**Background**

We sell teaching equipment to schools from a catalogue. Many customers own a press-together construction system, and their technology teachers ask for a wheeled robot with a gripper. Pupils of 10 to 14 build it in class, program it, take it apart and put it away. The usual task is to follow a line on the floor to a coloured block, tell its colour, pick it up and carry it off.

**Goals**

- Follow a dark line 20 mm wide on a light, level floor. Top speed at least 0.3 m/s.
- Tell the colour of a block. Grip blocks 20 to 60 mm wide and up to 30 g, and raise them by at least 100 mm.
- Run for 2 hours between charges at an average draw of 6 W.
- No program that a pupil writes may tip it over on a level floor.
- Pupils build it without tools. No joint that they make needs more than 15 N to push together or pull apart.
- Factory cost of about 60 euros per robot, tooling excluded.

**Constraints**

- 5,000 robots a year.
- It must join the existing system: holes on an 8 mm pitch, 4.9 mm across, with counterbores of 6.2 x 0.8 mm, and cross-shaped axles 4.78 mm across with ribs of 1.83 mm.
- Parked and wired, it fits a storage compartment of 320 x 180 x 160 mm.
- Mass at most 750 g.
- It charges from ordinary USB-C supplies and is programmed over USB.
- The battery opens only with a tool. Fingers, loose pins and wire ends must not reach its live metal.

## Design

**What the block does to the layout**

The block is light, but it hangs far out, so I start there. A gripper that closes clear of the wheels holds its 30 g about 165 mm ahead of the wheel axle. The arm adds some 70 g about 108 mm ahead.

Two driven wheels and one free ball are the cheapest chassis that turns on the spot. Four driven wheels need two more motors, which the 60 euros don't allow. With the ball behind the axle, the arm and block (70 x 108 + 30 x 165 = 12,500 g mm) need the 155 g battery box more than 80 mm behind the axle just to balance. The box is 104 mm long, so it would end 133 mm behind, and with the fingers 169 mm ahead and a lead looping out behind, the 320 mm compartment is gone. So the ball goes in front, 56 mm ahead of the axle at the foot of the lift.

The battery can't go low. The drive modules leave 19 mm between them, and the box is 32 mm thick. Laying it low and crosswise behind the wheels, about 62 mm behind the axle, pulls the centre of mass from 12 mm ahead of the axle to about 1 mm. I lay it on top, centred 16 mm behind the axle, and stand the controller upright below its rear end. The price is a high centre of mass.

With the empty arm raised I estimate that centre 10.5 mm ahead and 76 mm high. The ball then lifts at 9.81 x 10.5 / 76 = 1.36 m/s2, which a pupil's program could easily ask for. A rear skid would catch the robot, but only after it has rocked. Instead the motor bridge gets a small processor that pupils can't program. It limits speed changes to 1 m/s2 and stops a held wheel.

**Wheels on plastic gearboxes**

At the limit of 750 g plus a block, 1 m/s2 takes 0.78 N, and I allow 0.38 N for rolling. On tyres of 34.4 mm radius that is 0.02 N m per wheel. A flat 6 V hobby gear motor with 90:1 gears is rated at 0.06 N m and turns at 110 rpm, which gives 0.40 m/s. A 50 mm wheel would give only 0.29. Metal gearboxes would last longer, but cost decides against them.

Such a gearbox shouldn't carry a wheel. The tyre's middle stands 30 mm out from its face, so the housing has a nose that guides the wheel shaft to within 1 mm of the wheel's drive bar. At 750 g, with the ball unloaded, 3.7 N on each wheel then bends the cross axle over 16 mm: 59 N mm on 7.4 mm3, or 8 MPa. The bridge limits the motor to 0.6 A, about 0.1 N m. Two pins 8 mm off the axle link rim and drive bar, with at most 6.3 N on each.

**Lifting and gripping with two servos**

The lift must hold its angle, so I want a servo rather than a motor with end switches. The block's worst lever is 138 mm, which gives 0.04 N m, and the arm adds about 0.05. A micro servo rated at 0.06 N m is too weak. A standard one, at 0.14 rated and 0.4 stalled, will do. It drives the near arm beam, and the far beam turns on an idle axle. Stalled, it twists the cross stub on its spline to roughly 400 x 1.83 / 15.5 = 47 MPa. That is too much for acetal, so this one adapter is glass-filled nylon. Its strength when moist, with the notches at the cross's sharp inner corners, has still to be worked out.

The arm swings 60 degrees and raises the pads by 130 to 137 mm, depending on the block's width. A parallelogram would keep the block upright, but needs more beams and pivots. I accept that the block tilts with the arm.

A pupil's program could tip the robot with the arm, too. Driven below those 60 degrees, the arm heaves the front off the floor. Stopped suddenly when raised, it pulls the ball up: while the robot speeds up at 1 m/s2, only 0.66 x (9.81 x 10.5 - 1 x 76) = 18 N mm hold the ball down, and by the estimated masses each rad/s2 of the arm takes about 0.9 N mm of that. The ball would lift at about 20 rad/s2. So the motor bridge's processor must also steer the lift servo, keep it within the 60 degrees and change its speed by at most 5 rad/s2. A full lift then takes 0.9 s. After switching on, the processor starts from the lowered arm, since the arm sinks without power.

One micro servo closes both fingers through two equal gears of 16 teeth, module 1. A second servo would cost more and need another lead. Equal gears on cross axles mesh only half a tooth apart, so the fingers stand 11.25 degrees off symmetric. With the pivots at 0 and 16 mm to one side, this brings the closing point to within about 1 mm of the robot's middle. At the servo's rated 0.06 N m each finger gets half, and over 71.5 mm it presses with 0.42 N. Holding 0.29 N between two pads then takes a friction coefficient of 0.35, so the pads are soft TPE.

The fingers have no sensor of their own, so a program could leave this servo stalled, and it could get hot enough to burn. The motor bridge's processor must therefore steer it as well, read its current and ease the fingers back until it draws 0.2 A. Stalled, it draws 0.6 A for 0.176 N m, so 0.2 A goes with the rated 0.06.

**Seeing the line and the colour**

The ball and the lowered gripper fill the middle, so the line sensors stand outside, two reflex sensors on each side. The inner ones are 77 mm apart and keep the line between them. The colour sensor looks down 98 mm ahead of the lift axis, while the pads close at up to 127 mm. A small block is therefore read as it passes between the open fingers, and the robot then backs a little to grip it. One holder shape serves all three sensors, which saves a mould.

**Two hours of power, shut away**

6 W for 2 hours is 12 Wh. Two 18650 cells in series give 7.4 V and need just over 1.6 Ah, which is ordinary. They weigh 92 g; six nickel AA cells weigh about 160 g and would eat most of my slack in mass. A USB-C board in the box charges and balances them. The pin holes in the shell are a way in for wires, so cells and contacts lie in an inner tub with 1.3 mm walls, and four screws close the base.

Leads run outside, where pupils can follow them. The supply plug is keyed. The servo plugs have plus in the middle, so one turned round does no harm. The gripper servo's ribbon and the colour sensor's wires cross the lift joint above its axis, so raising the arm slackens them.

**Pieces that thumbs can join**

A robot takes 58 pins, 290,000 a year, and 20 beams, so nearly everything is injection moulded. Beams and cases are ABS. Pins, axles and gears are acetal, which springs and slides. Moulding asks for even walls and draft: beams are cored from both faces to a 2 mm web, cases have walls of about 1.3 to 2 mm, and most faces taper by 0.55 degrees. Closed cases need slides for the pin holes in their sides. The fingers are alike on both faces, so one mould makes left and right. The tyres are compression-moulded natural rubber, stretched over the rims.

Motors, servos, boards and cells are screwed into their cases at the factory. Pupils pin the drives to the mast frame, then add the lift with its ball, the top frame and the far side's beams. Battery and controller slide on to the far side's pins, and the near side shuts them in. Sensors, arm, wheels and plugs follow. To change cells, a teacher takes off the near side first, then opens four screws.

**Against the brief**

The softer pins and connectors asked for under joint forces, the processor's control of both servos, the thicker axles, the cells' capacity and the guards for live metal are not yet in the model that follows, and they hold up its release.

- Line: to be tested. The sensors end 9.5 mm above the floor, which is high, and each board has a trimmer for it. The robot can wander about 29 mm before a sensor sees the line.
- Speed: met on paper, 0.40 m/s.
- Colour: to be tested. The top of a 40 mm block lies about 40 mm below the sensor.
- Grip: width met, since the parked fingers stand 88 mm apart between the pads. Holding 30 g is to be tested for friction, and the servo for heat when it grips for long at its limit of 0.2 A.
- Raising: met, at least 130 mm. The lift holds only under power, and the arm sinks when switched off.
- Running time: not shown. Cells of 1.7 Ah would leave only 5% over the 1.62 Ah needed, too little for ageing, and the model names no capacity. A larger one must be fixed, then tested.
- Tipping: to be tested. By the estimated masses the ball stays down at 1 m/s2 on a level floor, even while the raised arm stops at 5 rad/s2, which takes about 4.5 of the 18 N mm. But the servo may follow the processor in jerks, and these add to the pull. Slopes are the other weak spot: with the arm raised, it tips backward at 8 degrees standing and at about 2 degrees under full acceleration. And if both wheels are held, the motors turn the body with up to 200 N mm against 0.66 x 9.81 x 10.5 = 68 N mm, so how soon the processor must stop them has to be worked out.
- Joint forces: missed where a stiff piece goes on several pins at once. The battery box takes four, up to 40 N together, and the near beam that shuts in the controller takes five, up to 50 N. Such pieces need pins and connectors with a softer lip, on that beam at most 15 / 5 = 3 N each; that costs another mould, the lip's shape has still to be worked out, and their hold is to be tested. For a single pin I estimate 10 N and for a bush 12 N, to be tested; the plugs have still to be measured.
- Cost: not costed; parts, moulding and assembly must be priced against the 60 euros before release. The plastic gearboxes, the single gripper servo and the shared moulds serve it.
- Volume: moulding suits 5,000 a year.
- Existing system: missed by the robot's own axles, which are 4.7 mm across and must become 4.78. Holes are 4.9 mm, and cross holes are 4.85 mm across and grip the ribs by 0.02 mm, which is finer than moulding surely holds and needs mould trials.
- Compartment: met, about 282 x 156 x 142 mm with leads, the arm lowered and the fingers closed.
- Mass: 660 g by estimate, to be weighed.
- USB: to be tested. There is an opening for one socket on the battery box and for one on the controller.
- Live metal: missed for wire ends. The lead's joints lie outside the tub, where a wire through a pin hole can reach them, so they need a cover. The lead's plug is live if pulled out with the battery on, so the power board must cut its output then. Screws and tub are in place; to be tested with a probe, loose pins and wires.

design.py (build123d, millimetres) builds the pieces and their assembly, and ends with product, the parts list, where each made piece names the folder of its shop programs. Its other words: bodies: what moves as one, the first standing still; joins: how the copies of a body hold; joints: a tree, each at 0 in the pose drawn; flexible: thin and springy; couples: gears, screws, belts and cables; rolls: how it runs on the floor; cables: drawn only; order: each copy with the way it comes from, and how far; show: about six seconds of the product at work; along: threaded on before the wire is fixed; in_place: wound, tied or threaded where it sits; limbs: a latch, tab or flap that bends as part of its piece; yearly: how many are made in a year; spec: the ratings, loads, sizes and flows of such a product; drives: what moves each axis; tools: tool points with their payload. Part 1 of 3:

FILE: design.py
"""Classroom construction-kit robot: two driven wheels, a ball castor, a lifting arm and a geared gripper."""

import functools
import math

from build123d import *


X, Y, Z = Vector(1, 0, 0), Vector(0, 1, 0), Vector(0, 0, 1)
CUT = Mode.SUBTRACT
BOTH = (-1, 1)

# Beams, pins and axles on the Technic pattern (8 pitch, 4.9 holes with 6.2 counterbores, 4.8 pins, cross holes for axles of 4.78 x 1.83)
P = 8
GAP = 0.1  # every face stands back so far from the grid
THICK = P - 2 * GAP
HALF = THICK / 2
WIDE, BORE, CBORE, CBORE_DEPTH = 7.4, 4.9, 6.2, 0.8
CATCH = THICK - CBORE_DEPTH  # depth of the edge that a pin's lip catches behind
LIP_ROOM, LIP_WELL = 6.0, 5.8  # a groove or a round well behind a hole, for the pin's lip
RING_R, WEB, POCKET_W, CORNER_POCKET_W = 3.66, 2.0, 5.2, 4.4
PIN_D, PIN_BORE, COLLAR_D, COLLAR_H = 4.8, 3.0, 5.9, 0.8
LIP_D, LIP_NOSE, LIP_LAND, LIP_BACK = 5.5, 0.4, 0.1, 0.35  # both sides are ramps of 45 degrees: a pin goes in and comes out with 10 N at most
SLIT_W, SLIT_L, HUB_SLIT_L = 1.0, 6.5, 5.5
PIN_WINDOW, PIN_TIP = 2.4, 1.6  # behind the tip the slit widens, so that each half is a slender spring
BAND_D, BAND_W, BAND_WINDOW = 4.98, 1.5, 5.4  # the long pin's friction band, which a window lets give
AXLE_D, AXLE_RIB, CROSS_D, LEAD_IN = 4.7, 1.83, 4.85, 0.3
AXLE_GRIP = 0.02  # on the ribs' flanks, at the middle of a cross hole only: a bush or gear slides on with about 12 N
CROSS_SLIT, SEAT_GRIP = 0.8, 0.01
DRAFT = 0.55
SLOPE = math.tan(math.radians(DRAFT))
WALL, RIB = 1.6, 1.2
PCB = 1.6
PILOT_D, SCREW_CLEAR, BOSS_D, HEAD_ROOM = 1.75, 2.4, 4.4, 4.6  # for ST2.2 tapping screws (ISO 7049)
TAPPING = {2.2: (0.4, 1.76, 4.2, 1.06, 2.8, 1.83), 2.9: (0.6, 2.32, 5.5, 1.39, 3.6, 2.41)}  # point across and long; head across and high, at its rim and its crown

BUSH_D, BUSH_WAIST, BUSH_FLANGE = 7.4, 6.5, 1.2
DISC_D, DISC_T, DISC_WEB, DISC_RIM, DISC_HUB_D, DISC_GROOVE = 24, 3.9, 2.2, 0.9, 7.0, (1.7, 0.8)
GEAR_TEETH, GEAR_MODULE, GEAR_FACE, GEAR_BACKLASH, GEAR_ADDENDUM, GEAR_HUB_D = 16, 1, 4.2, 0.16, 0.85, 6.6
GEAR_HOLE_D, GEAR_HOLE_R = 2.4, 4.6
FINGER_KNEE, FINGER_WRIST, FINGER_PIN, FINGER_TIP = (6 * P, 0), (8 * P, 2 * P), (8 * P, 3 * P), (8 * P, 4 * P)
FINGER_SLOT = 6.4
TOP_FRAME = (3 * P + HALF, 2 * P + HALF)
MAST_RUNG = 2 * P
PAD_D, PAD_WAIST, PAD_EDGE, PAD_GRIP = 7.9, 5.2, 1.2, 0.22

# Wheel, about the middle of its hub, z outward
TYRE_R, TYRE_W, TYRE_WALL, TYRE_SHOULDER = 34.4, 36, 2.8, 4.0
TREAD_BLOCKS, TREAD_DEPTH, NOTCH_W, NOTCH_LONG, NOTCH_SHORT = 32, 0.7, 1.7, 7.0, 4.2
GROOVES, GROOVE_W = (-10, -3.3, 3.3, 10), 1.0
RIM_R, RIM_W, RIM_IN_R, RIM_MID, RIM_STEP, FLANGE_R, FLANGE_T = 28.7, 35.6, 25.2, 3.8, (0.6, 3.5), 20.5, 1.8
RIM_WELL_R, BEAD_RIB_H, TYRE_STRETCH = 27.4, 1.4, 0.65  # the tyre's beads are stretched on behind two ribs
SPOKES, HUB_R, SPOKE_ROOT_W, SPOKE_TIP_W, SPOKE_ROOT_Z, SPOKE_TIP_Z, SPOKE_PANEL = 6, 12.6, 12.6, 5.6, 8, 12.6, 0.7

# Gear motor of the flat TT size with a Hall encoder, about its shaft's foot
TT_W, TT_T, TT_BELOW, TT_ABOVE, TT_FACE = 22.4, 18.8, 11.2, 33, -6
TT_CAN_D, TT_CAN_FLATS, TT_CAN_TOP, TT_ENCODER, TT_TOP = 20, 15, 52, (17, 13), 60
TT_SHAFT_D, TT_SHAFT_FLATS, TT_SHAFT_L = 5.4, 3.7, 8.5
TT_TAB, TT_PIP, TT_PIP_Z = (5, 2.8, 5), (4, 2), 11  # the fixing tab at its nose, and the locating pip on its face
TT_HOLE_D, TT_HOLES = 3, [(s * 8.75, 20.6) for s in BOTH]
# Motor housing, about the wheel axis on the grid plane of its lugs, y inward
MOTOR_X, MOTOR_FRONT, MOTOR_BACK, MOTOR_BOTTOM, MOTOR_TOP = 13.2, -8, 13, -13.2, 35
LUG_X, LUG_BOTTOM, LUG_TOP = 2 * P, -17, 38.4
MOTOR_WINDOW = (7, 5)
MOTOR_SCREWS = [(s * LUG_X, z) for s in BOTH for z in (-14, 31)]
TT_PILOT_D, TT_BOSS_D, TT_BOSS_Z, TT_HEAD_ROOM = 2.3, 5.8, -13, 6.2  # for the ST2.9 screws through the gearbox
CAP_W, CAP_R, CAP_H, CAP_TOP_D, CAP_STEP, CAP_STEP_H, CAP_TAB = 24.8, 16.7, 20.5, 22.4, 0.8, 7.5, (2.0, 1.6)
CAP_VENT_X, CAP_VENT, CAP_VENT_Z = 3.5, (1.8, 7.5), 6
CAP_LEAD = (8.4, 18.6)  # a slot in the inboard wall, open to the rim, so that the cap slips over the finished lead
SLEEVE_D, SLEEVE_PLAY = 8.8, 0.3
JOURNAL_D, JOURNAL_Z, JOURNAL_PLAY = 12.4, -19.5, 0.2  # the housing's nose bears the wheel shaft next to the wheel
SHAFT_COLLAR_D, SHAFT_COLLAR_T = 11, 1.0  # keeps the wheel shaft in its housing

# Standard servo (40 x 20 x 36, 42 over its 25-tooth spline), about its output axis, z toward the spline, which ends at 0
STD_BODY, STD_AXIS, STD_TOP, STD_CAP_D, STD_SPLINE = (40, 20, 33), 10, -9, 13, (5.9, 25, 3.9)
STD_HUMP = (32, 14, 3)  # over the gears, which makes the case 36 high
STD_EARS, STD_EAR_Z, STD_HOLES = (54, 18, 2.4), -12.4, (48, 10, 4.2)
# Lift case, about the lift axis on the robot's middle plane
CASE_X, CASE_NEAR, CASE_FAR, CASE_TOP, CASE_SEAM, CASE_BOTTOM = 11.9, -19.9, 26, 19.9, -36, -43.9
CASE_R, CASE_WALL, CASE_ROOF, NOSE_Y, IDLER_Y, IDLER_D = 2.5, 1.3, 17.3, -27.9, 31.9, 8.4
SPLINE_Y = -18.4
CASE_SLITS, CASE_LEAD_SLOT = ((0, 6), (-P, 4), (-2 * P, 4)), (-13.5, 8.2, 5.5)  # the slot passes the servo's plug
LID_SCREWS, LID_SCREW_Z = (0.5, 9.5), -33
KEEPER_W, KEEPER_T, KEEPER_Y, KEEPER_TOP, NECK_D, NECK_W = 7, 2.1, -17.7, -2.9, 7.6, 1.8  # a blade on the lid stands in a groove of the adapter
# Castor, about the centre of its ball
CUP_R, CUP_MOUTH_Z, CUP_NECK_R, CUP_SLIT = 10.2, -3.4, 7.2, (1.2, 10)
BALL_D, CUP_IN_R, CUP_HOOK_R, CUP_HOOK_Z = 16, 8.3, 7.68, -2.7
CUP_WINDOW, CUP_LUG_W = (2, 4.7), 8

# Micro servo (SG90 size, 20-tooth spline), about its output axis, z toward the spline, which ends at 0
MICRO_BODY, MICRO_AXIS, MICRO_TOP, MICRO_CAP_D, MICRO_SPLINE = (22.6, 12, 22.7), 5.9, -7.2, 11.4, (4.8, 20, 3.2)
MICRO_EARS, MICRO_EAR_Z, MICRO_HOLES = (32, 12, 2.4), -11.5, (27.8, 0, 2.1)
MICRO_LEAD_WAY = (1.5, 4.4)  # beside the servo's end, for its ribbon
# Gripper holder, about the servo's axis at the height of the carriers
GRIP_X, GRIP_Y, GRIP_SEAM, GRIP_BOTTOM, GRIP_FLOOR, GRIP_R = (-11.9, 22), 19.9, -10, -22.3, 1.4, 2
GRIP_SPLINE_Z, GRIP_FOOT_Z, GRIP_SLEEVE_D = -23.9, -39.9, 7.2
GRIP_COLLAR_D = 8.8  # keeps the finger shaft behind the cover
GRIP_PINS, GRIP_SCREWS, GRIP_SCREW_Z = (-P, P, 2 * P), ((0, -10), (0, 10)), -12

# Sensor holder, about its rear pin hole
HOLDER_X, HOLDER_Y, HOLDER_FLOOR, HOLDER_TOP, HOLDER_KNEE, HOLDER_NOSE = (-37, 3.9), 16, 5.6, 29, -7, 9.2
HOLDER_WINDOW, HOLDER_R, HOLDER_KNEE_R, HOLDER_EDGE_R = (-35.1, -20.6), 2.5, 4, 0.7
SENSOR_Z, SENSOR_Y, LINE_BOARD_X, CARRIER_X = 9.6, 13.5, (-34, 1.8), (-19.5, 1.8)
SENSOR_SCREWS = ((-12.5, -10.2), (-12.5, 10.2))
JACK, JACK_X, JACK_MOUTH = (13, 12.2, 13.5), -1.2, (9.8, 7)  # 6P modular jack of the compact kind, MJEA-660X1
JACK_PEG_D, JACK_PEGS = 2.3, [(0.5, s * 6) for s in BOTH]  # from its middle
HEADER_AT, SOCKET_AT, TRIMMER_AT, TRIMMER = (-9.4, 0), (-3, 9.6), (-22.5, 0), (7, 6.8, 4.8)
REFLEX_AT, REFLEX_PINS, REFLEX_CLIP_D, REFLEX_CLIPS = [(-26.8, s * 9.3) for s in BOTH], (5.5, 2.54), 2.5, 3.8  # the TCRT5000's legs and clips
REFLEX, REFLEX_LEGS = (10.2, 5.8, 7), 3.5  # its body, under the board
COLOUR_AT, COLOUR_MODULE, COLOUR_PINS_X = (-25.2, 1.5), 20.3, -17.4
HEADER_PITCH, PH_PITCH, PLUG_GRIP = 2.54, 2.0, 0.015  # pin headers and JST PH plugs

# Battery box, about the middle of its lowest row of holes
BOX_X, BOX_Y, BOX_TOP, BOX_SHOULDER, BOX_CROWN_Y, BOX_WALL = 51.9, 27.9, 27.9, 19.9, 19.8, 1.8
BOX_SLOPE, BOX_CROWN_R, BOX_EDGE_R, BOX_BLEND_R, BOX_BROW_R, BOX_BROW_Y = 4, 3, 0.7, 1, 2.5, 20.2
BOX_SIDE_HOLES = [(i * P, k * P) for i in (-6, -5, -1, 0, 1, 5, 6) for k in (0, 2)] + [(i * P, P) for i in (-5, 0, 5)]
BOX_END_HOLES = [(j * P, 2 * P) for j in range(-2, 3)] + [(j * P, k * P) for j in (-3, 3) for k in (1, 3)]
BOX_DASH, BOX_DASH_Z, BOX_DASH_HOOK, BOX_POCKET_W = (6, 1.5), (4, 12), (1.4, 3), 5
USB_OPENING, USB_HEIGHT, USB_SUNK = (9.6, 3.9), 1.65, 0.4  # for a USB-C receptacle, 8.94 x 3.26, whose plug leaves 0.45 for a wall
BOX_USB, LAMP_SLOT, LAMP_Y, LAMP_Z = -12.7, (3, 1.1), (7.3, 3.1, -1.1, -5.3), 3.4
BUTTON_Y, BUTTON_W, BUTTON_TOP, BUTTON_T, BUTTON_R = 14, 5.4, 8.5, 1.0, 2
BUTTON_PLAY, BUTTON_STOP = 0.2, 1.5  # from the tab to its switch, and from its tip to the base
BOX_LEAD_D, BOX_LEAD_CORE, BOX_LEAD_X, BOX_LEAD_PITCH = 3.0, 1.7, 40.4, 3.4  # the lead's pads
BOX_NOTCH = (7, 4)  # the lead's way out, open to the rim; a tab of the base closes it
POWER_X, POWER_Y, POWER_Z, POWER_TONGUE, POWER_SLIDE = (-49.8, 48.6), 19.5, -1.0, (-50.3, -5), 1.2
TIE_X, TIE_W, TIE_T, TIE_HEAD, TIE_HOLE_D = 45, 2.5, 1.0, (4.5, 3.5), 3  # a cable tie straps the lead to the board
TIE_HOLES = [(TIE_X, s * (BOX_LEAD_PITCH + BOX_LEAD_D + TIE_T) / 2) for s in BOTH]
BOX_SCREWS, BOX_SCREW_Z = [(sx * 40, sy * 14.5) for sx in BOTH for sy in BOTH], -2
CELL_D, CELL_L, CELL_BUTTON, CELL_Y, CELL_Z = 18.4, 65, 1.2, 10, 14  # 18650 cells
CELL_ROOM, SADDLE_X, SADDLE_W, DIVIDER, DIVIDER_Z = 18.8, 22, 11, 1.4, 12.5  # for cells of up to 18.6
TUB, TUB_R, TUB_WALL, TUB_FOOT, TUB_TOP = (38.5, 21.2), 4, 1.3, -2.1, 18.6  # a wall round cells and contacts, which shuts them off from the holes
STOP_Y, STOP_T, STOP_Z = 6, 1.8, (6, 20)  # ribs beside the contacts, which take the cells' ends in a fall
BEAD_D, BEAD_X, BEAD_PINS = 3.5, (-4, 4), 2.54  # two thermistors, each against both cells
CONTACT_W, CONTACT_T, CONTACT_X, CONTACT_PRESS = 8, 0.4, 35.6, 0.6

# Controller, about the middle of its holder's hole pattern
TRAY_X, TRAY_Y, TRAY_Z, TRAY_R = (-11.9, 13), 35.9, (-36.9, 35.9), 2
TRAY_HOLES = [(i * P, k * P) for i in (-1, 0, 1) for k in (-4, 4)] + [(-P, -3 * P), (-P, -2 * P)]
MAIN_BOARD, MAIN_X = (68.2, 54), 10.8
# On the controller board, u runs toward the far side and v upward
MAIN_SCREWS = [(su * 14, sv * 23) for su in BOTH for sv in BOTH]
MAIN_USB_V = 19.5
TERMINAL, TERMINAL_AT = (7.6, 10, 10), ((-29.8, 10), (-29.8, -16))
SUPPLY_AT, VH_PITCH, VH_W, VH_BASE, VH_POST, VH_HOLE_D, VH_TOP = (29.2, 11), 3.96, 7.86, 3.2, 1.14, 1.7, 16.5  # JST VH socket for the battery's lead
MOTOR_SOCKET_AT = ((-30, -3), (30, -3))
SERVO_HEADER_AT = ((-23.5, 19.5), (-19.5, 19.5))
SENSOR_SOCKET_AT = ((-6.5, 19.5), (6.5, 19.5), (0, 19.5))

AXLE_Z = TYRE_R
ARM_DROOP, FAR_FINGER_OPEN, WHEEL_TURN = 2.5, 66.25, 25
NEAR_FINGER_OPEN = FAR_FINGER_OPEN - 180 / GEAR_TEETH  # equal gears on cross axles mesh half a tooth apart


# ---------------------------------------------------------------- features

def facing(origin, way, along=None):
    """The place at origin whose z points the given way."""
    return Location(Plane(origin, x_dir=along or (Y if abs(Vector(way).X) > 0.9 else X), z_dir=way))


def turned(*profile):
    """A solid of revolution about z from (radius, z) corners."""
    with BuildPart() as solid:
        with BuildSketch(Plane.XZ):
            Polygon(*profile, align=None)
        revolve(axis=Axis.Z)
    return solid.part


def drafted(sketch, root, tip, angle=DRAFT):
    """A prism along z that has the sketch's size at root and narrows toward tip."""
    with BuildPart() as solid:
        extrude(sketch, amount=abs(tip - root), dir=Z)
        if angle:
            draft(solid.faces().filter_by(Plane.XY, reverse=True), Plane.XY, angle)
    return (solid.part if tip > root else solid.part.mirror(Plane.XY)).moved(Pos(0, 0, root))


def oblong(x, y, r=0):
    """A rectangle between two x and two y, with corners of radius r."""
    with BuildSketch() as sketch:
        with Locations((sum(x) / 2, sum(y) / 2)):
            Rectangle(abs(x[1] - x[0]), abs(y[1] - y[0]))
        if r:
            fillet(sketch.vertices(), r)
    return sketch.sketch


def block(x, y, z, r=0, angle=DRAFT):
    """A drafted block; z is (root, tip), and r rounds its upright edges."""
    return drafted(oblong(x, y, r), *z, angle)


def slab(x, y, z):
    return block(x, y, z, angle=0)


def post(d, root, tip, angle=DRAFT):
    """A round boss or core pin along z, d across at its root."""
    return turned((0, root), (d / 2, root), (d / 2 - abs(tip - root) * math.tan(math.radians(angle)), tip), (0, tip))


def opening(width, height, z):
    """A window with round ends, through a wall that lies across z."""
    with BuildSketch() as sketch:
        SlotOverall(max(width, height), min(width, height), rotation=90 * (height > width))
    return drafted(sketch.sketch, *z, 0)


def span(half, middle=0):
    return middle - half, middle + half


def cross(rib=AXLE_RIB, d=AXLE_D):
    with BuildSketch() as sketch:
        Rectangle(2 * d, rib)
        Rectangle(rib, 2 * d)
        Circle(d / 2, mode=Mode.INTERSECT)
    return sketch.sketch


def spline(d, teeth, less=0):
    with BuildSketch() as sketch:
        depth = 0.3
        Polygon(*[Vector((d - less) / 2 - depth * (n % 2), 0).rotate(Axis.Z, n * 180 / teeth) for n in range(2 * teeth)], align=None)
    return sketch.sketch


def flatted(less=0):
    """The TT motor's shaft: round with two flats."""
    with BuildSketch() as sketch:
        Circle((TT_SHAFT_D - less) / 2)
        Rectangle(2 * TT_SHAFT_D, TT_SHAFT_FLATS - less, mode=Mode.INTERSECT)
    return sketch.sketch


@functools.cache
def pin_hole():
    """Through a beam, counterbored at both ends."""
    step = HALF - CBORE_DEPTH
    upper = [(BORE / 2 + step * SLOPE, step), (CBORE / 2, step), (CBORE / 2 + SLOPE, step + 1), (0, step + 1)]
    return turned(*[(r, -z) for r, z in reversed(upper)], (BORE / 2, 0), *upper)


@functools.cache
def socket():
    """A pin hole sunk from one side, mouth at z = 0; the pin's lip comes out behind it."""
    end, step = -CATCH - 0.2, -CBORE_DEPTH
    return turned((0, end), (BORE / 2, end), (BORE / 2 + (step - end) * SLOPE, step), (CBORE / 2, step), (CBORE / 2 + 2 * SLOPE, step + 2), (0, step + 2))


@functools.cache
def axle_hole(length=THICK, grip=AXLE_GRIP, d=CROSS_D):
    """A cross hole that is narrowest at its middle, with a lead-in at both ends."""
    with BuildPart() as hole:
        add(drafted(cross(AXLE_RIB - grip, d), 0, length / 2, -DRAFT))
        add(turned((0, length / 2 - AXLE_D / 4), (AXLE_RIB / 2 + 0.1, length / 2 - 2 * LEAD_IN), (AXLE_RIB / 2 + 0.1 + 2 * LEAD_IN, length / 2), (0, length / 2)))
        mirror(about=Plane.XY)
    return hole.part


@functools.cache
def waist_pocket(width=POCKET_W, depth=(THICK - WEB) / 2, ring=RING_R):
    """The coring between two holes that lie along x, sunk from z = 0."""
    with BuildSketch() as sketch:
        Rectangle(P - 2, width)
        with GridLocations(P, 0, 2, 1):
            Circle(ring, mode=CUT)
    return drafted(sketch.sketch, 0.1, -depth)


def core_out(places, width=POCKET_W):
    """Cores a beam from both faces at each (x, y, angle)."""
    with Locations(*[Pos(x, y) * Rot(0, 0, angle) * Rot(flip, 0, 0) * Pos(0, 0, HALF) for x, y, angle in places for flip in (0, 180)]):
        add(waist_pocket(width), mode=CUT)


def sprung_cross(place):
    """A cross hole at a beam's end. A slit joins it to the next pocket along x, which goes right through."""
    with BuildSketch(mode=Mode.PRIVATE) as pocket:
        add(oblong((AXLE_D / 2 + 1, P - 1), span(POCKET_W / 2)))
        with Locations((P, 0)):
            Circle(RING_R, mode=CUT)
        add(oblong((AXLE_RIB, P / 2), span(CROSS_SLIT / 2)))
    with Locations(place):
        add([axle_hole(), *[drafted(pocket.sketch, s * HALF, 0) for s in BOTH]], mode=CUT)


def beam_blank(*legs, wide=WIDE):
    """The solid of a beam whose legs each run from one hole to another."""
    with BuildSketch() as outline:
        for a, b in ((Vector(a), Vector(b)) for a, b in legs):
            with Locations((a + b) / 2):
                SlotCenterToCenter((b - a).length, wide, rotation=math.degrees(math.atan2(b.Y - a.Y, b.X - a.X)))
    add([drafted(outline.sketch, 0, HALF), drafted(outline.sketch, 0, -HALF)])


def pin_window(start, end):
    """Through a pin along y, between two heights."""
    return facing((0, 0, 0), -Y) * block(span(PIN_WINDOW / 2), (start, end), span(P), 0.4, 0)


@functools.cache
def pin_end(holes=1, slit=SLIT_L):
    """The slit end of a pin from the middle of its collar along z. Each half has a crescent lip, which passes the hole as the slit closes."""
    r, lip, tip = PIN_D / 2, (LIP_D - PIN_D) / 2, holes * P - GAP
    crest = tip - LIP_NOSE - LIP_LAND
    with BuildPart() as end:
        add(turned((0, 0), (COLLAR_D / 2, 0), (COLLAR_D / 2, COLLAR_H), (r, COLLAR_H), (r, tip), (0, tip)))
        with GridLocations(2 * lip, 0, 2, 1):
            add(turned((0, crest - 2 * LIP_BACK), (r - 2 * lip, crest - 2 * LIP_BACK), (r, crest), (r, crest + LIP_LAND), (r - lip - 0.05, tip), (0, tip)))
        add(post(PIN_BORE, 0, tip, -DRAFT * (holes > 1)), mode=CUT)
        add([slab(span(SLIT_W / 2), span(P), (tip - 2 * PIN_TIP, tip + 1)), pin_window(tip - slit, tip - PIN_TIP)], mode=CUT)
    return end.part


def cross_shaft(start, end):
    """A length of cross axle along z with chamfered ends."""
    r = AXLE_D / 2
    with BuildPart() as shaft:
        add(drafted(cross(), start, end, 0))
        add(turned((0, start), (r - LEAD_IN, start), (r + 1, start + 1 + LEAD_IN), (r + 1, end - 1 - LEAD_IN), (r - LEAD_IN, end), (0, end)), mode=Mode.INTERSECT)
    return shaft.part


# ---------------------------------------------------------------- kit pieces

def make_beam(holes):
    with BuildPart() as beam:
        beam_blank(((0, 0), ((holes - 1) * P, 0)))
        with Locations(*[(n * P, 0) for n in range(holes)]):
            add(pin_hole(), mode=CUT)
        core_out([((n + 0.5) * P, 0, 0) for n in range(holes - 1)])
    return beam.part


def make_beam_5():
    return make_beam(5)


def make_beam_7():
    return make_beam(7)


def make_beam_9():
    return make_beam(9)


def make_drive_bar():
    """Three holes, the middle one a cross: it carries the torque from the axle to the wheel's two pins."""
    with BuildPart() as bar:
        beam_blank(((-P, 0), (P, 0)))
        with GridLocations(2 * P, 0, 2, 1):
            add(pin_hole(), mode=CUT)
        add(axle_hole(), mode=CUT)
        core_out([(s * P / 2, 0, 0) for s in BOTH])
    return bar.part


def make_l_beam(short, axle_end):
    """Four holes along x and the short leg along y."""
    with BuildPart() as beam:
        beam_blank(((0, 0), (3 * P, 0)), ((0, 0), (0, (short - 1) * P)))
        with Locations(*[(n * P, 0) for n in range(3)], *[(0, n * P) for n in range(1, short)]):
            add(pin_hole(), mode=CUT)
        if axle_end:
            sprung_cross(Pos(3 * P, 0) * Rot(0, 0, 180))
        else:
            add(Pos(3 * P, 0) * pin_hole(), mode=CUT)
            core_out([(2.5 * P, 0, 0)])
        core_out([(P / 2, 0, 0), (0, P / 2, 90)], CORNER_POCKET_W)
        core_out([(1.5 * P, 0, 0), *[(0, (n + 0.5) * P, 90) for n in range(1, short - 1)]])
    return beam.part


def make_small_l_beam():
    return make_l_beam(2, True)


def make_large_l_beam():
    return make_l_beam(3, False)


def make_t_beam():
    with BuildPart() as beam:
        beam_blank(((0, 0), (2 * P, 0)), ((0, -P), (0, P)))
        with Locations((0, -P), (0, 0), (0, P), (P, 0), (2 * P, 0)):
            add(pin_hole(), mode=CUT)
        core_out([(P / 2, 0, 0), (0, P / 2, 90), (0, -P / 2, 90)], CORNER_POCKET_W)
        core_out([(1.5 * P, 0, 0)])
    return beam.part


def make_finger():
    middle = (Vector(FINGER_KNEE) + Vector(FINGER_WRIST)) / 2
    with BuildPart() as finger:
        beam_blank(((0, 0), FINGER_KNEE), (FINGER_KNEE, FINGER_WRIST), (FINGER_WRIST, FINGER_TIP))
        with Locations(*[(n * P, 0) for n in range(1, 7)], FINGER_WRIST, FINGER_PIN):
            add(pin_hole(), mode=CUT)
        sprung_cross(Pos(0, 0))
        sprung_cross(Pos(FINGER_TIP) * Rot(0, 0, -90))
        for width, floor in ((BORE + 0.1, 0), (CBORE, HALF - CBORE_DEPTH)):
            with BuildSketch(mode=Mode.PRIVATE) as slot:
                with Locations(middle):
                    SlotCenterToCenter(FINGER_SLOT, width, rotation=45)
            add([drafted(slot.sketch, s * HALF, s * floor) for s in BOTH], mode=CUT)
        lead = P / 2 / math.sqrt(2)
        core_out([((n + 0.5) * P, 0, 0) for n in range(1, 6)] + [(FINGER_TIP[0], 2.5 * P, 90)])
        core_out([(FINGER_KNEE[0] + lead, lead, 45), (FINGER_WRIST[0] - lead, FINGER_WRIST[1] - lead, 45)])
    return finger.part


def frame_holes(way, reach, holes):
    """Places on one side of a frame, counted in holes from its middle."""
    return [facing(way * reach + (Y if way.X else X) * n * P, way) for n in holes]


def top_frame_coring(s):
    x = TOP_FRAME[0]
    return [*[place * waist_pocket(depth=5) for place in frame_holes(s * X, x, (-0.5, 0.5))],
            *[place * block(span(0.8), span(POCKET_W / 2), (0.1, -1.5)) for place in frame_holes(s * X, x, (-1.55, 1.55))]]


def frame_sockets(places):
    """Pin holes in a frame's plane, each with a groove behind it for the pin's lip."""
    with Locations(*places):
        add(socket(), mode=CUT)
        with Locations(Rot(90, 0, 0)):
            add([block(span(LIP_ROOM / 2), (-CATCH - 1.2, -CATCH), (s * HALF, 0)) for s in BOTH], mode=CUT)


def make_top_frame():
    """Five holes by seven, about its middle."""
    x, y = TOP_FRAME
    with BuildPart() as frame:
        add([block(span(x), span(y), (0, s * HALF), HALF) for s in BOTH])
        add([block(span(x - THICK), span(y - THICK), (s * HALF, 0), 0.5) for s in BOTH], mode=CUT)
        with GridLocations(2 * P, 4 * P, 4, 2):
            add(pin_hole(), mode=CUT)
        frame_sockets([hole for s in BOTH for hole in frame_holes(s * Y, y, (-2, 0, 2)) + frame_holes(s * X, x, (-1, 0, 1))])
        add(top_frame_coring(-1) + top_frame_coring(1), mode=CUT)
    return frame.part


def make_mast_frame():
    """Two posts of eleven holes and two rungs, about its middle."""
    y = 2 * P + HALF
    with BuildPart() as frame:
        with GridLocations(0, 4 * P, 1, 2):
            add([block(span(5 * P), span(HALF), (0, s * HALF)) for s in BOTH])
        with Locations(*[hole for s in BOTH for hole in frame_holes(s * Y, y, (-5, 5))]):
            add(post(THICK - 0.1, -0.05, -CATCH, 0))
        with GridLocations(2 * MAST_RUNG, 0, 2, 1):
            add([block(span(HALF), span(2 * P), (0, s * HALF)) for s in BOTH])
        with GridLocations(2 * P, 4 * P, 5, 2):
            add(pin_hole(), mode=CUT)
        with GridLocations(2 * MAST_RUNG, P, 2, 3):
            add(pin_hole(), mode=CUT)
        frame_sockets([hole for s in BOTH for hole in frame_holes(s * Y, y, range(-5, 6, 2))])
    return frame.part


def cross_block_body(end_hole):
    """Three holes long: the end holes along z, the middle one along y."""
    beam_blank(((-P, 0), (P, 0)))
    with BuildSketch(mode=Mode.PRIVATE) as pocket:
        add(oblong((3.4, 6), span(POCKET_W / 2)))
        with Locations((P, 0)):
            Circle(RING_R, mode=CUT)
    with Locations(Rot(0, 0, 0), Rot(0, 0, 180)):
        add([drafted(pocket.sketch, s * HALF, s * WEB / 2) for s in BOTH], mode=CUT)
    with GridLocations(2 * P, 0, 2, 1):
        add(end_hole, mode=CUT)
    add(pin_hole().rotate(Axis.X, 90), mode=CUT)


def make_cross_block():
    with BuildPart() as body:
        cross_block_body(axle_hole())
    return body.part


def make_connector():
    """A cross block with two pins on each side."""
    with BuildPart() as body:
        cross_block_body(pin_hole())
        with Locations(*[facing((n * P, s * P / 2, 0), s * Y) for n in BOTH for s in BOTH]):
            add(pin_end())
            add(post(COLLAR_D, 0, -1, 0))
            add(post(PIN_D - 0.4, -1, -1.4, 0))
    return body.part


def make_pin():
    with BuildPart() as pin:
        add(pin_end())
        mirror(about=Plane.XY)
    return pin.part


def make_long_pin():
    """One hole's length above its collar and two below. A friction band holds the middle piece until the last one shuts it in."""
    with BuildPart() as pin:
        add(pin_end())
        add(pin_end(2).mirror(Plane.XY))
        with Locations((0, 0, -P / 2)):
            add(turned((PIN_D / 2 - 0.1, -BAND_W), (BAND_D / 2, -BAND_W / 2), (BAND_D / 2, BAND_W / 2), (PIN_D / 2 - 0.1, BAND_W)))
            add(pin_window(*span(BAND_WINDOW / 2)), mode=CUT)
    return pin.part


def make_hub_pin():
    """The three-quarter pin, whose short end catches behind a disc's web."""
    with BuildPart() as pin:
        add(pin_end(slit=HUB_SLIT_L))
        add(pin_end(0.5).mirror(Plane.XY))
        add(pin_window(-PIN_TIP, COLLAR_H + 0.2), mode=CUT)
    return pin.part


def make_axle_pin():
    with BuildPart() as pin:
        add(pin_end())
        add(post(COLLAR_D, COLLAR_H, 0, 0))
        add(cross_shaft(GAP - P, COLLAR_H))
    return pin.part


def make_axle(holes):
    with BuildPart() as axle:
        add(cross_shaft(*span(holes * P / 2 - GAP)))
    return axle.part


def make_axle_2():
    return make_axle(2)


def make_axle_4():
    return make_axle(4)


def make_bush():
    upper = [(BUSH_WAIST / 2, HALF - BUSH_FLANGE - 0.3), (BUSH_D / 2, HALF - BUSH_FLANGE), (BUSH_D / 2, HALF), (0, HALF)]
    with BuildPart() as bush:
        add(turned(*[(r, -z) for r, z in reversed(upper)], *upper))
        add(axle_hole(), mode=CUT)
    return bush.part


def make_disc():
    """A half-thickness pulley with six pin holes."""
    r, face, web = DISC_D / 2, DISC_T / 2, DISC_WEB / 2
    upper = [(r - DISC_GROOVE[1], 0.2), (r, DISC_GROOVE[0] / 2), (r, face), (r - DISC_RIM, face), (r - DISC_RIM - 0.1, web),
             (DISC_HUB_D / 2 + 0.1, web), (DISC_HUB_D / 2, face), (0, face)]
    with BuildPart() as disc:
        add(turned(*[(r, -z) for r, z in reversed(upper)], *upper))
        with PolarLocations(P, 6):
            Cylinder(BORE / 2, DISC_T, mode=CUT)
        add(axle_hole(DISC_T), mode=CUT)
    return disc.part


def make_gear():
    pitch_r = GEAR_TEETH * GEAR_MODULE / 2
    base_r, root_r, tip_r = pitch_r * math.cos(math.radians(20)), pitch_r - 1.25 * GEAR_MODULE, pitch_r + GEAR_ADDENDUM

    def flank(r, side):
        pressure = math.acos(min(base_r / r, 1))
        half = (math.pi * GEAR_MODULE - GEAR_BACKLASH) / (4 * pitch_r) + math.tan(math.radians(20)) - math.radians(20) - math.tan(pressure) + pressure
        return r * math.cos(half), side * r * math.sin(half)

    with BuildSketch() as tooth:
        with BuildLine():
            for s in BOTH:
                Line(flank(root_r - 0.3, s), flank(base_r, s))
                ThreePointArc(flank(base_r, s), flank((pitch_r + tip_r) / 2 - 0.2, s), flank(tip_r, s))
            for r in (root_r - 0.3, tip_r):
                Line(flank(r, -1), flank(r, 1))
        make_face()
    with BuildPart() as gear:
        with BuildSketch():
            Circle(root_r)
            with PolarLocations(0, GEAR_TEETH):
                add(tooth.sketch)
            with PolarLocations(GEAR_HOLE_R, 4, 45):
                Circle(GEAR_HOLE_D / 2, mode=CUT)
        extrude(amount=GEAR_FACE / 2, both=True)
        add([post(GEAR_HUB_D, 0, s * HALF) for s in BOTH])
        add(axle_hole(), mode=CUT)
    return gear.part


def make_finger_pad():
    with BuildPart() as pad:
        with GridLocations(P, 0, 2, 1):
            add([post(PAD_D, 0, s * HALF) for s in BOTH])
        fillet(pad.faces().filter_by(Plane.XY).edges(), PAD_EDGE)
        add([block(span(P / 2), span(PAD_WAIST / 2), (0, s * (HALF - PAD_EDGE))) for s in BOTH])
        with GridLocations(P, 0, 2, 1):
            add(axle_hole(grip=PAD_GRIP, d=AXLE_D - PAD_GRIP), mode=CUT)
    return pad.part


# ---------------------------------------------------------------- wheel

def spoke_cone(below):
    """All that lies above the dished face of the spokes, lowered by below."""
    rise = (SPOKE_TIP_Z - SPOKE_ROOT_Z) / (RIM_IN_R - HUB_R)
    return turned((0, SPOKE_ROOT_Z - below), (HUB_R, SPOKE_ROOT_Z - below), (RIM_R, SPOKE_ROOT_Z - below + rise * (RIM_R - HUB_R)), (RIM_R, RIM_W), (0, RIM_W))


def spokes(inset, start, end):
    """The outlines of all spokes between two radii."""
    taper = (SPOKE_ROOT_W - SPOKE_TIP_W) / 2 / (RIM_IN_R - HUB_R)
    with BuildSketch() as star:
        with PolarLocations(0, SPOKES):
            Polygon(*[(r, s * (SPOKE_ROOT_W / 2 - taper * (r - HUB_R) - inset)) for r, s in ((start, -1), (end, -1), (end, 1), (start, 1))], align=None)
    return star.sketch


def make_rim():
    back = RIM_MID - FLANGE_T / 2
    end, bead = RIM_W / 2, TYRE_W / 2 - TYRE_WALL - GAP
    bore = RIM_IN_R + end * SLOPE
    half = [(RIM_WELL_R, bead - 3.4), (RIM_R + BEAD_RIB_H, bead - 2.4), (RIM_R + BEAD_RIB_H, bead - 0.6), (RIM_R + 0.4, bead), (RIM_R, bead), (RIM_R, end),
            (bore + RIM_STEP[0] + 0.2, end), (bore + RIM_STEP[0], end - RIM_STEP[1]), (bore, end - RIM_STEP[1] - 0.5), (RIM_IN_R, FLANGE_T / 2), (FLANGE_R, FLANGE_T / 2)]
    with BuildPart() as rim:
        add(drafted(spokes(0, 0, RIM_IN_R + 1), back, end))
        add(spoke_cone(0), mode=CUT)
        add([drafted(panel, end, 0) & spoke_cone(SPOKE_PANEL) for panel in spokes(1, HUB_R + 1, RIM_IN_R - RIB).faces()], mode=CUT)
        add(turned(*[(r, RIM_MID - z) for r, z in reversed(half)], *[(r, RIM_MID + z) for r, z in half]))
        add(post(2 * HUB_R - 1, back, -HALF))
        add([drafted(core, back - GAP, end) - spoke_cone(SPOKE_PANEL + WALL) for core in spokes(WALL - 0.2, HUB_R + 0.3, RIM_IN_R - 0.5).faces()], mode=CUT)
        add(post(2 * P, SPOKE_TIP_Z, HALF), mode=CUT)
        with PolarLocations(P, SPOKES):
            add([post(2 * RING_R - 0.5, SPOKE_TIP_Z, HALF), pin_hole()], mode=CUT)
        add(axle_hole(), mode=CUT)
    return rim.part


def make_tyre():
    half, inside = TYRE_W / 2, TYRE_R - TYRE_WALL
    with BuildPart() as tyre:
        with BuildSketch(Plane.XZ) as section:
            add(oblong((RIM_R - TYRE_STRETCH, TYRE_R), span(half)))
            fillet(section.vertices().group_by(Axis.X)[-1], TYRE_SHOULDER)
            add(oblong((RIM_R - 4, inside), span(half - TYRE_WALL), TYRE_SHOULDER - TYRE_WALL), mode=CUT)
            with Locations(*[(TYRE_R, z) for z in GROOVES]):
                Rectangle(2 * TREAD_DEPTH, GROOVE_W, mode=CUT)
        revolve(axis=Axis.Z)
        for length, phase in ((NOTCH_LONG, 0), (NOTCH_SHORT, 180 / TREAD_BLOCKS)):
            with BuildPart(mode=Mode.PRIVATE) as notch:
                with BuildSketch(Plane.XZ):
                    add(oblong((TYRE_R - TYRE_SHOULDER + TREAD_DEPTH, TYRE_R + 1), (half - length, half + 1)))
                    add(oblong((0, TYRE_R - TREAD_DEPTH), span(half - TREAD_DEPTH / 2), TYRE_SHOULDER - TREAD_DEPTH / 2), mode=CUT)
                extrude(amount=NOTCH_W / 2, both=True)
            with PolarLocations(0, TREAD_BLOCKS, phase):
                add([notch.part, notch.part.mirror(Plane.XY)], mode=CUT)
    return tyre.part


def shaft_adapter(d, length, seat, seat_depth, core_d, stub):
    """A sleeve from z = 0 that sits on a motor's or servo's shaft and ends in a cross axle."""
    add(turned((0, 0), (d / 2 - LEAD_IN, 0), (d / 2, LEAD_IN), (d / 2, length), (0, length)))
    add(cross_shaft(length - 1, length + stub))
    add(seat, mode=CUT)
    add(post(core_d, seat_depth - 1, length - WALL), mode=CUT)


def make_wheel_shaft():  # its seat fits the TT motor's shaft, 5.4 with flats of 3.7
    with BuildPart() as shaft:
        seat = drafted(flatted(SEAT_GRIP - 0.06), 0, TT_SHAFT_L)
        add(post(SHAFT_COLLAR_D, 0, SHAFT_COLLAR_T, 0))
        shaft_adapter(SLEEVE_D, 2.5 * P - GAP + TT_FACE - SLEEVE_PLAY, seat, TT_SHAFT_L, TT_SHAFT_FLATS - 0.3, 3 * P)
    return shaft.part


def make_lift_adapter():  # its seat fits the standard servo's 25-tooth spline
    d, teeth, length = STD_SPLINE
    with BuildPart() as shaft:
        seat = drafted(spline(d, teeth, SEAT_GRIP), 0, length - 0.2)
        start = SPLINE_Y + length - SLEEVE_PLAY
        shaft_adapter(SLEEVE_D, start - NOSE_Y, seat, length, d - 1.4, P)
        low, high = span(NECK_W / 2, start - KEEPER_Y)
        add(turned((NECK_D / 2, low), (SLEEVE_D, low), (SLEEVE_D, high), (NECK_D / 2, high)), mode=CUT)
    return shaft.part


def make_finger_shaft():  # its seat fits the micro servo's 20-tooth spline
    d, teeth, length = MICRO_SPLINE
    with BuildPart() as shaft:
        seat = drafted(spline(d, teeth, 0.05), 0, length - 0.2, 0)
        add(post(GRIP_COLLAR_D, 0, SHAFT_COLLAR_T, 0))
        shaft_adapter(GRIP_SLEEVE_D, GRIP_SPLINE_Z + length - SLEEVE_PLAY - GRIP_FOOT_Z, seat, length, d - 1.2, 3 * P)
    return shaft.part


# ---------------------------------------------------------------- drive module
# The housing and its cover are drawn with z along the wheel axis (inward) and y downward.

COLLAR_SEAT = TT_FACE - SHAFT_COLLAR_T - 2 * SLEEVE_PLAY


def tab_notch():
    return block(span(TT_TAB[0] / 2 + 0.4), (TT_BELOW - 1, 1 - MOTOR_BOTTOM), (MOTOR_BACK, TT_FACE + (TT_T - TT_TAB[1]) / 2 - 0.3))


def make_motor_housing():
    bay_x, bay_z, bore = TT_W / 2 + 0.4, TT_FACE, (SLEEVE_D + JOURNAL_PLAY) / 2
    mouth = bore + (COLLAR_SEAT - JOURNAL_Z) * SLOPE
    with BuildPart() as housing:
        add(block(span(MOTOR_X), (-MOTOR_TOP, -MOTOR_BOTTOM), (MOTOR_BACK, MOTOR_FRONT), 3))
        for s in BOTH:
            add(block(span(HALF, s * LUG_X), (-MOTOR_TOP, -LUG_BOTTOM), (MOTOR_BACK, -HALF), HALF - 1))
            add(block((s * (CAP_W / 2 + 0.2), s * (LUG_X + 0.4)), (-LUG_TOP, 3 - MOTOR_TOP), (MOTOR_BACK, -HALF), 0.6))
        add(block(span(bay_x), (-MOTOR_TOP - 5, TT_BELOW + 0.3), (MOTOR_BACK, bay_z), 1), mode=CUT)
        add(block(span(CAP_W / 2 + CAP_TAB[0] + 0.3), (-MOTOR_TOP - CAP_TAB[1] - 0.3, 0.2 - MOTOR_TOP), (MOTOR_BACK, WALL - HALF)), mode=CUT)
        add(slab(span(MOTOR_WINDOW[0] / 2), (-MOTOR_TOP - 1, MOTOR_WINDOW[1] - MOTOR_TOP), (MOTOR_FRONT, bay_z)), mode=CUT)
        add(post(SHAFT_COLLAR_D + 2 * SLEEVE_PLAY + 2 * WALL, MOTOR_FRONT, MOTOR_FRONT - SHAFT_COLLAR_T))
        add(post(SHAFT_COLLAR_D + 2 * SLEEVE_PLAY, bay_z, COLLAR_SEAT), mode=CUT)
        add(post(JOURNAL_D, MOTOR_FRONT - SHAFT_COLLAR_T, JOURNAL_Z))
        add(turned((0, JOURNAL_Z), (bore, JOURNAL_Z), (mouth, COLLAR_SEAT - LEAD_IN), (mouth + LEAD_IN, COLLAR_SEAT), (0, COLLAR_SEAT)), mode=CUT)
        # the gearbox's tab passes the end wall, its pip sits in the floor, and two screws draw it down
        add(tab_notch(), mode=CUT)
        with Locations((0, -TT_PIP_Z)):
            add(post(TT_PIP[0] + 0.2, bay_z, MOTOR_FRONT), mode=CUT)
        with Locations(*[(x, -z) for x, z in TT_HOLES]):
            add(post(TT_BOSS_D, MOTOR_FRONT, TT_BOSS_Z))
            add(post(TT_PILOT_D + 0.05, bay_z, TT_BOSS_Z), mode=CUT)
        for s in BOTH:
            with Locations(*[facing((s * LUG_X, -k * P, -HALF), -Z) for k in range(-1, 4)]):
                add(socket(), mode=CUT)
            with Locations(*[(s * LUG_X, -k * P) for k in (-1, 1, 3)]):
                add(post(LIP_WELL + 0.1, MOTOR_BACK, CATCH - HALF), mode=CUT)
            add(motor_side_cuts(s), mode=CUT)
            for k in (0, 2):
                add(block((s * (bay_x - 1), s * (LUG_X + HALF - CATCH)), span(LIP_ROOM / 2, -k * P), (MOTOR_BACK, P - LIP_ROOM / 2)), mode=CUT)
        with Locations(*[(x, -z) for x, z in MOTOR_SCREWS]):
            add(post(PILOT_D + 0.05, MOTOR_BACK, MOTOR_BACK - 7), mode=CUT)
            add(post(3.2, -HALF, MOTOR_BACK - 7 - RIB), mode=CUT)
    return housing.part


def motor_side_cuts(s):
    """Two pin holes in a lug's side, and under each a groove for the lip of the pin that comes from the front."""
    lug, groove = s * (LUG_X + HALF), (CATCH - HALF, CATCH - HALF + SLIT_W)
    return [*[facing((lug, -k * P, P), s * X) * socket() for k in (0, 2)],
            *[slab((s * (LUG_X - LIP_ROOM / 2), lug + s), span(LIP_ROOM / 2, -k * P), groove) for k in (0, 2)]]


def make_motor_cover():
    with BuildPart() as cover:
        with BuildSketch():
            add(oblong(span(LUG_X + HALF), (-LUG_TOP, -LUG_BOTTOM), HALF - 1))
            add(oblong(span(CAP_W / 2 + 0.2), (-MOTOR_TOP, -LUG_TOP - 1)), mode=CUT)
            with Locations(*[(x, -z) for x, z in MOTOR_SCREWS]):
                Circle(SCREW_CLEAR / 2, mode=CUT)
            with Locations(*[(x, -z) for x, z in TT_HOLES]):
                Circle(TT_HEAD_ROOM / 2, mode=CUT)
        extrude(amount=WALL)
        with Locations(*[(s * LUG_X, -k * P) for s in BOTH for k in (-1, 3)]):
            add(turned((LIP_WELL / 2 - 0.05, 0), (LIP_WELL / 2 - 0.2, -2), (LIP_WELL / 2 - RIB, -2), (LIP_WELL / 2 - RIB - 0.1, 0)))
        add(block(span(TT_W / 2), (-MOTOR_TOP, -TT_ABOVE - GAP), (0, -1.8)))
    return cover.part


CAP_Y = (MOTOR_FRONT, MOTOR_BACK + WALL)

def cap_outline(inset, width=CAP_W, r=CAP_R, step=0):
    """Two flats, and an arc to the front and to the rear."""
    with BuildSketch() as outline:
        add(oblong(span(CAP_W), (CAP_Y[0] + step + inset, CAP_Y[1] - step - inset)))
        for s in BOTH if 2 * r > width else (1,):
            with Locations((s * (r - width / 2), sum(CAP_Y) / 2)):
                Circle(r - inset, mode=Mode.INTERSECT)
        fillet(outline.vertices(), 2.5 - inset)
    return outline.sketch


def cap_vents():
    return [facing((s * CAP_VENT_X, CAP_Y[0], CAP_VENT_Z), -Y) * opening(*CAP_VENT, (1, -WALL - 0.6)) for s in BOTH]


def cap_lead_slot():
    return block(span(CAP_LEAD[0] / 2), (MOTOR_BACK - 1, CAP_Y[1] + 1), (0, CAP_LEAD[1]))


def make_motor_cap():
    top = CAP_TOP_D, CAP_TOP_D / 2, CAP_STEP
    with BuildPart() as cap:
        add(drafted(cap_outline(0), 0, CAP_H))
        fillet(cap.edges().group_by(Axis.Z)[-1], CAP_STEP / 2)
        add(drafted(cap_outline(0, *top), CAP_H, CAP_H + CAP_STEP_H))
        fillet(cap.edges().group_by(Axis.Z)[-1], CAP_STEP)
        add(block(span(CAP_W / 2 + CAP_TAB[0]), (WALL - HALF + GAP, MOTOR_BACK - GAP), (0, CAP_TAB[1])))
        add(drafted(cap_outline(WALL), 0, CAP_H - WALL), mode=CUT)
        add(drafted(cap_outline(WALL, *top), CAP_H - WALL, CAP_H + CAP_STEP_H - WALL), mode=CUT)
        add([*cap_vents(), cap_lead_slot()], mode=CUT)
    return cap.part


def make_gear_motor():
    """Shaft along -y, motor above."""
    middle = TT_FACE + TT_T / 2
    with BuildPart() as motor:
        with BuildSketch(Plane.XZ.offset(-TT_FACE)) as case:
            add(oblong(span(TT_W / 2), (-TT_BELOW, TT_ABOVE)))
            fillet(case.vertices().group_by(Axis.Y)[0], 5)
        extrude(amount=-TT_T)
        with BuildSketch(Plane.XY.offset(TT_ABOVE)):
            with Locations((0, middle)):
                Circle(TT_CAN_D / 2)
                Rectangle(TT_CAN_D, TT_CAN_FLATS, mode=Mode.INTERSECT)
        extrude(amount=TT_CAN_TOP - TT_ABOVE)
        add(block(span(TT_ENCODER[0] / 2), span(TT_ENCODER[1] / 2, middle), (TT_CAN_TOP, TT_CAN_TOP + PCB), 2, 0))
        with Locations((0, middle)):
            add(post(TT_ENCODER[1] - 3, TT_CAN_TOP + PCB, TT_TOP, 0))
        add(slab(span(TT_TAB[0] / 2), span(TT_TAB[1] / 2, middle), (-TT_BELOW, -TT_BELOW - TT_TAB[2])))
        add(facing((0, TT_FACE, TT_PIP_Z), -Y) * post(TT_PIP[0], 0, TT_PIP[1], 0))
        with Locations(*[facing((x, TT_FACE, z), Y) for x, z in (*TT_HOLES, (0, -TT_BELOW - TT_TAB[2] / 2))]):
            add(post(TT_HOLE_D, 0, TT_T, 0), mode=CUT)
        with Locations(facing((0, TT_FACE, 0), Y)):
            add(post(TT_SHAFT_D + 0.1, 0, TT_T - 2, 0), mode=CUT)
    return motor.part


def make_gear_motor_shaft():
    with BuildPart() as shaft:
        add(drafted(flatted(), 0, TT_SHAFT_L, 0))
        add(post(TT_SHAFT_D, 0, 2.1 - TT_T, 0))
    return shaft.part


# ---------------------------------------------------------------- servos

def servo_case(body, axis, top, cap_d, spline_size, ears, ear_z, holes):
    length, width, height = body
    middle = length / 2 - axis
    add(block((-axis, length - axis), span(width / 2), (top, top - height), 1, 0))
    add(post(cap_d, top, -spline_size[2], 0))
    add(block(span(ears[0] / 2, middle), span(ears[1] / 2 - 0.05), (ear_z, ear_z - ears[2]), 1, 0))
    with Locations(*{(middle + sx * holes[0] / 2, sy * holes[1] / 2) for sx in BOTH for sy in BOTH}):
        add(post(holes[2], ear_z, ear_z - ears[2], 0), mode=CUT)
    add(post(spline_size[0] + 0.1, 0, top - 4, 0), mode=CUT)


def servo_output(top, d, teeth, length):
    add(drafted(spline(d, teeth), 0, -length, 0))
    add(post(d, -length, top - 3.9, 0))


def make_lift_servo():
    length, width, height = STD_HUMP
    with BuildPart() as case:
        add(block((-width / 2, length - width / 2), span(width / 2), (STD_TOP, STD_TOP + height), 5, 0))
        servo_case(STD_BODY, STD_AXIS, STD_TOP, STD_CAP_D, STD_SPLINE, STD_EARS, STD_EAR_Z, STD_HOLES)
    return case.part


def make_lift_servo_output():
    with BuildPart() as output:
        servo_output(STD_TOP, *STD_SPLINE)
    return output.part


def make_gripper_servo():
    length, width, height = MICRO_BODY
    with BuildPart() as case:
        servo_case(MICRO_BODY, MICRO_AXIS, MICRO_TOP, MICRO_CAP_D, MICRO_SPLINE, MICRO_EARS, MICRO_EAR_Z, MICRO_HOLES)
        with Locations((length / 2 - MICRO_AXIS, 0, MICRO_TOP - height)):
            with GridLocations(length - 3.4, width - 3.4, 2, 2):
                add(turned((0, 0.4), (0.7, 0.4), (1.1, 0.9), (1.2, 0), (0, 0)), mode=CUT)
    return case.part


def make_gripper_servo_output():
    with BuildPart() as output:
        servo_output(MICRO_TOP, *MICRO_SPLINE)
    return output.part


# ---------------------------------------------------------------- lift module

CASE_ROOM_X, CASE_ROOM_Y = CASE_X - CASE_WALL, (CASE_NEAR + CASE_WALL - 0.3, CASE_FAR - CASE_WALL + 0.2)


def case_room():
    return block(span(CASE_ROOM_X), CASE_ROOM_Y, (CASE_SEAM, CASE_ROOF), RIB)


def case_side_cuts(s):
    """Cross holes in the nose, slits that clear the lips of the pins in the roof, and at the rear the holes of the lid's screws."""
    def on_wall(y, z):
        return facing((s * CASE_X, y, z), s * X)

    return [*[on_wall(-3 * P, k * P) * drafted(cross(AXLE_RIB + 0.2, CROSS_D + 0.2), 0, -CASE_X) for k in BOTH], on_wall(-3 * P, 0) * drafted(cross(d=CROSS_D), 0, -2, 0),
            *[on_wall(y, CASE_TOP - CATCH - RIB / 2) * slab(span(length / 2), span(RIB / 2), (0, -2.4)) for y, length in CASE_SLITS],
            *[on_wall(y, LID_SCREW_Z) * post(SCREW_CLEAR, 0, -2, 0) for y in LID_SCREWS if s > 0]]


def case_roof_cuts():
    width, length = CASE_LEAD_SLOT[1:]
    return [*[Pos(s * P, j * P, CASE_TOP) * socket() for s in BOTH for j in (0, -2)], *[Pos(s * P, -P) * drafted(cross(d=CROSS_D), CASE_TOP, CASE_ROOF - 1) for s in BOTH],
            block(span(width / 2), span(length / 2, CASE_LEAD_SLOT[0]), (CASE_TOP, CASE_ROOF), 1)]


def make_lift_case():
    servo_top = SPLINE_Y - STD_TOP
    servo_base = servo_top + STD_BODY[2]
    with BuildPart() as case:
        add(block(span(CASE_X), (CASE_NEAR, CASE_FAR), (CASE_SEAM, CASE_TOP), CASE_R, 0))
        fillet(case.edges().group_by(Axis.Z)[-1], 1)
        with BuildPart() as nose:
            add(slab(span(CASE_X), (NOSE_Y, CASE_NEAR + CASE_R), span(CASE_X)))
            draft(nose.faces().filter_by(Plane.XY), Plane.XZ.offset(-CASE_NEAR), DRAFT)
            fillet(nose.faces().sort_by(Axis.Y)[0].edges().filter_by(Axis.X), HALF - 1)
        with Locations(facing((0, CASE_FAR - 1, 0), Y)):
            add(post(IDLER_D, 0, IDLER_Y - CASE_FAR + 1))
        with BuildPart(mode=CUT):
            add(case_room())
            add(block(span(3.2), (CASE_ROOM_Y[0] + 1, CASE_ROOM_Y[1] - 1), (CASE_ROOF - 1, CASE_TOP - CASE_WALL)))
            for s in BOTH:
                # bosses of the roof's pin holes, stops for the servo's end and guides for its face and its base
                for y in (span(3.4), (CASE_NEAR, -2 * P + 3.4)):
                    add(block((s * 4.6, s * CASE_X), y, (CASE_ROOF, CASE_TOP - CATCH), 0.5), mode=CUT)
                for y in (P, 2 * P):
                    add(block((s * 5, s * CASE_X), span(RIB / 2, y), (CASE_ROOF, STD_AXIS + GAP)), mode=CUT)
                add(block((s * 7.4, s * CASE_X), (servo_top - GAP - 1.8, servo_top - GAP), (CASE_ROOF, -STD_AXIS)), mode=CUT)
                add(block((s * 7.4, s * CASE_X), (servo_base + GAP, CASE_FAR), (CASE_ROOF, -STD_AXIS)), mode=CUT)
        add(case_roof_cuts(), mode=CUT)
        with Locations(facing((0, NOSE_Y, 0), Y)):
            add(post(SLEEVE_D + SLEEVE_PLAY + 0.2, 0, CASE_ROOM_Y[0] + 1 - NOSE_Y), mode=CUT)
            add([block((s * 6.2, s * (CASE_X - RIB)), span(4.2), (0, THICK - 0.5), 1) for s in BOTH], mode=CUT)
        for s in BOTH:
            add(case_side_cuts(s), mode=CUT)
        with Locations(facing((0, IDLER_Y, 0), Y)):
            add(post(BORE + 0.2, 0, CASE_FAR - IDLER_Y), mode=CUT)
    return case.part


def lid_front_cuts():
    return [*[facing((-CASE_X, j * P, -6 * P), -X) * socket() for j in range(-2, 3)],
            *[facing((-CASE_X, (j + 0.5) * P, -6 * P), -X) * waist_pocket(depth=5) for j in range(-2, 2)]]


def lid_rear_cuts():
    return [*[facing((CASE_X, s * 2 * P, -5 * P), X) * socket() for s in BOTH],
            *[facing((CASE_X, y, LID_SCREW_Z), X) * post(PILOT_D + 0.05, 2, -8.3) for y in LID_SCREWS]]


def make_lift_lid():
    floor, servo_end = CASE_BOTTOM + WALL, STD_AXIS - STD_BODY[0] - GAP
    with BuildPart() as lid:
        add(block(span(CASE_X), (CASE_NEAR, CASE_FAR), (CASE_SEAM, CASE_BOTTOM), CASE_R))
        add(block(span(CASE_ROOM_X - 0.2), (CASE_NEAR + WALL, CASE_FAR - WALL), (CASE_SEAM, floor), RIB), mode=CUT)
        add(block((-CASE_X + GAP, CATCH - CASE_X), span(-CASE_NEAR - GAP), (CASE_BOTTOM + 0.5, CASE_BOTTOM - P), CASE_R))
        for s in BOTH:
            add(block((CASE_X - CATCH, CASE_X - 1), span(3.4, s * 2 * P), (CASE_BOTTOM + 1, CASE_SEAM)))
            add(block((CASE_X - CATCH - RIB, CASE_X - CATCH), span(LIP_ROOM / 2 - GAP, s * 2 * P), (CASE_SEAM, CASE_BOTTOM + 1.05)), mode=CUT)
        for y in LID_SCREWS:
            # the posts carry the servo's end, and the rear ones take the screws
            add(block((CASE_ROOM_X - 6.6, CASE_ROOM_X - GAP), span(BOSS_D / 2, y), (floor - 0.5, servo_end), 0.5))
            add(block((GAP - CASE_ROOM_X, 4 - CASE_ROOM_X), span(RIB / 2 + GAP, y), (floor - 0.5, servo_end)))
        add(block(span(KEEPER_W / 2), span(KEEPER_T / 2, KEEPER_Y), (floor - 0.5, KEEPER_TOP)))
        add(facing((0, KEEPER_Y, 0), Y) * post(NECK_D + 0.3, *span(KEEPER_T), 0), mode=CUT)
        add(lid_front_cuts() + lid_rear_cuts(), mode=CUT)
    return lid.part


CUP_LUG_Z = AXLE_Z - P - BALL_D / 2


def cup_window(s):
    """The window over a hook, through which the mould forms the hook's shoulder."""
    return slab(span(CUP_WINDOW[0] / 2), (s * (CUP_HOOK_R - 0.5), s * (CUP_R + 1)), (CUP_HOOK_Z, CUP_HOOK_Z + CUP_WINDOW[1]))
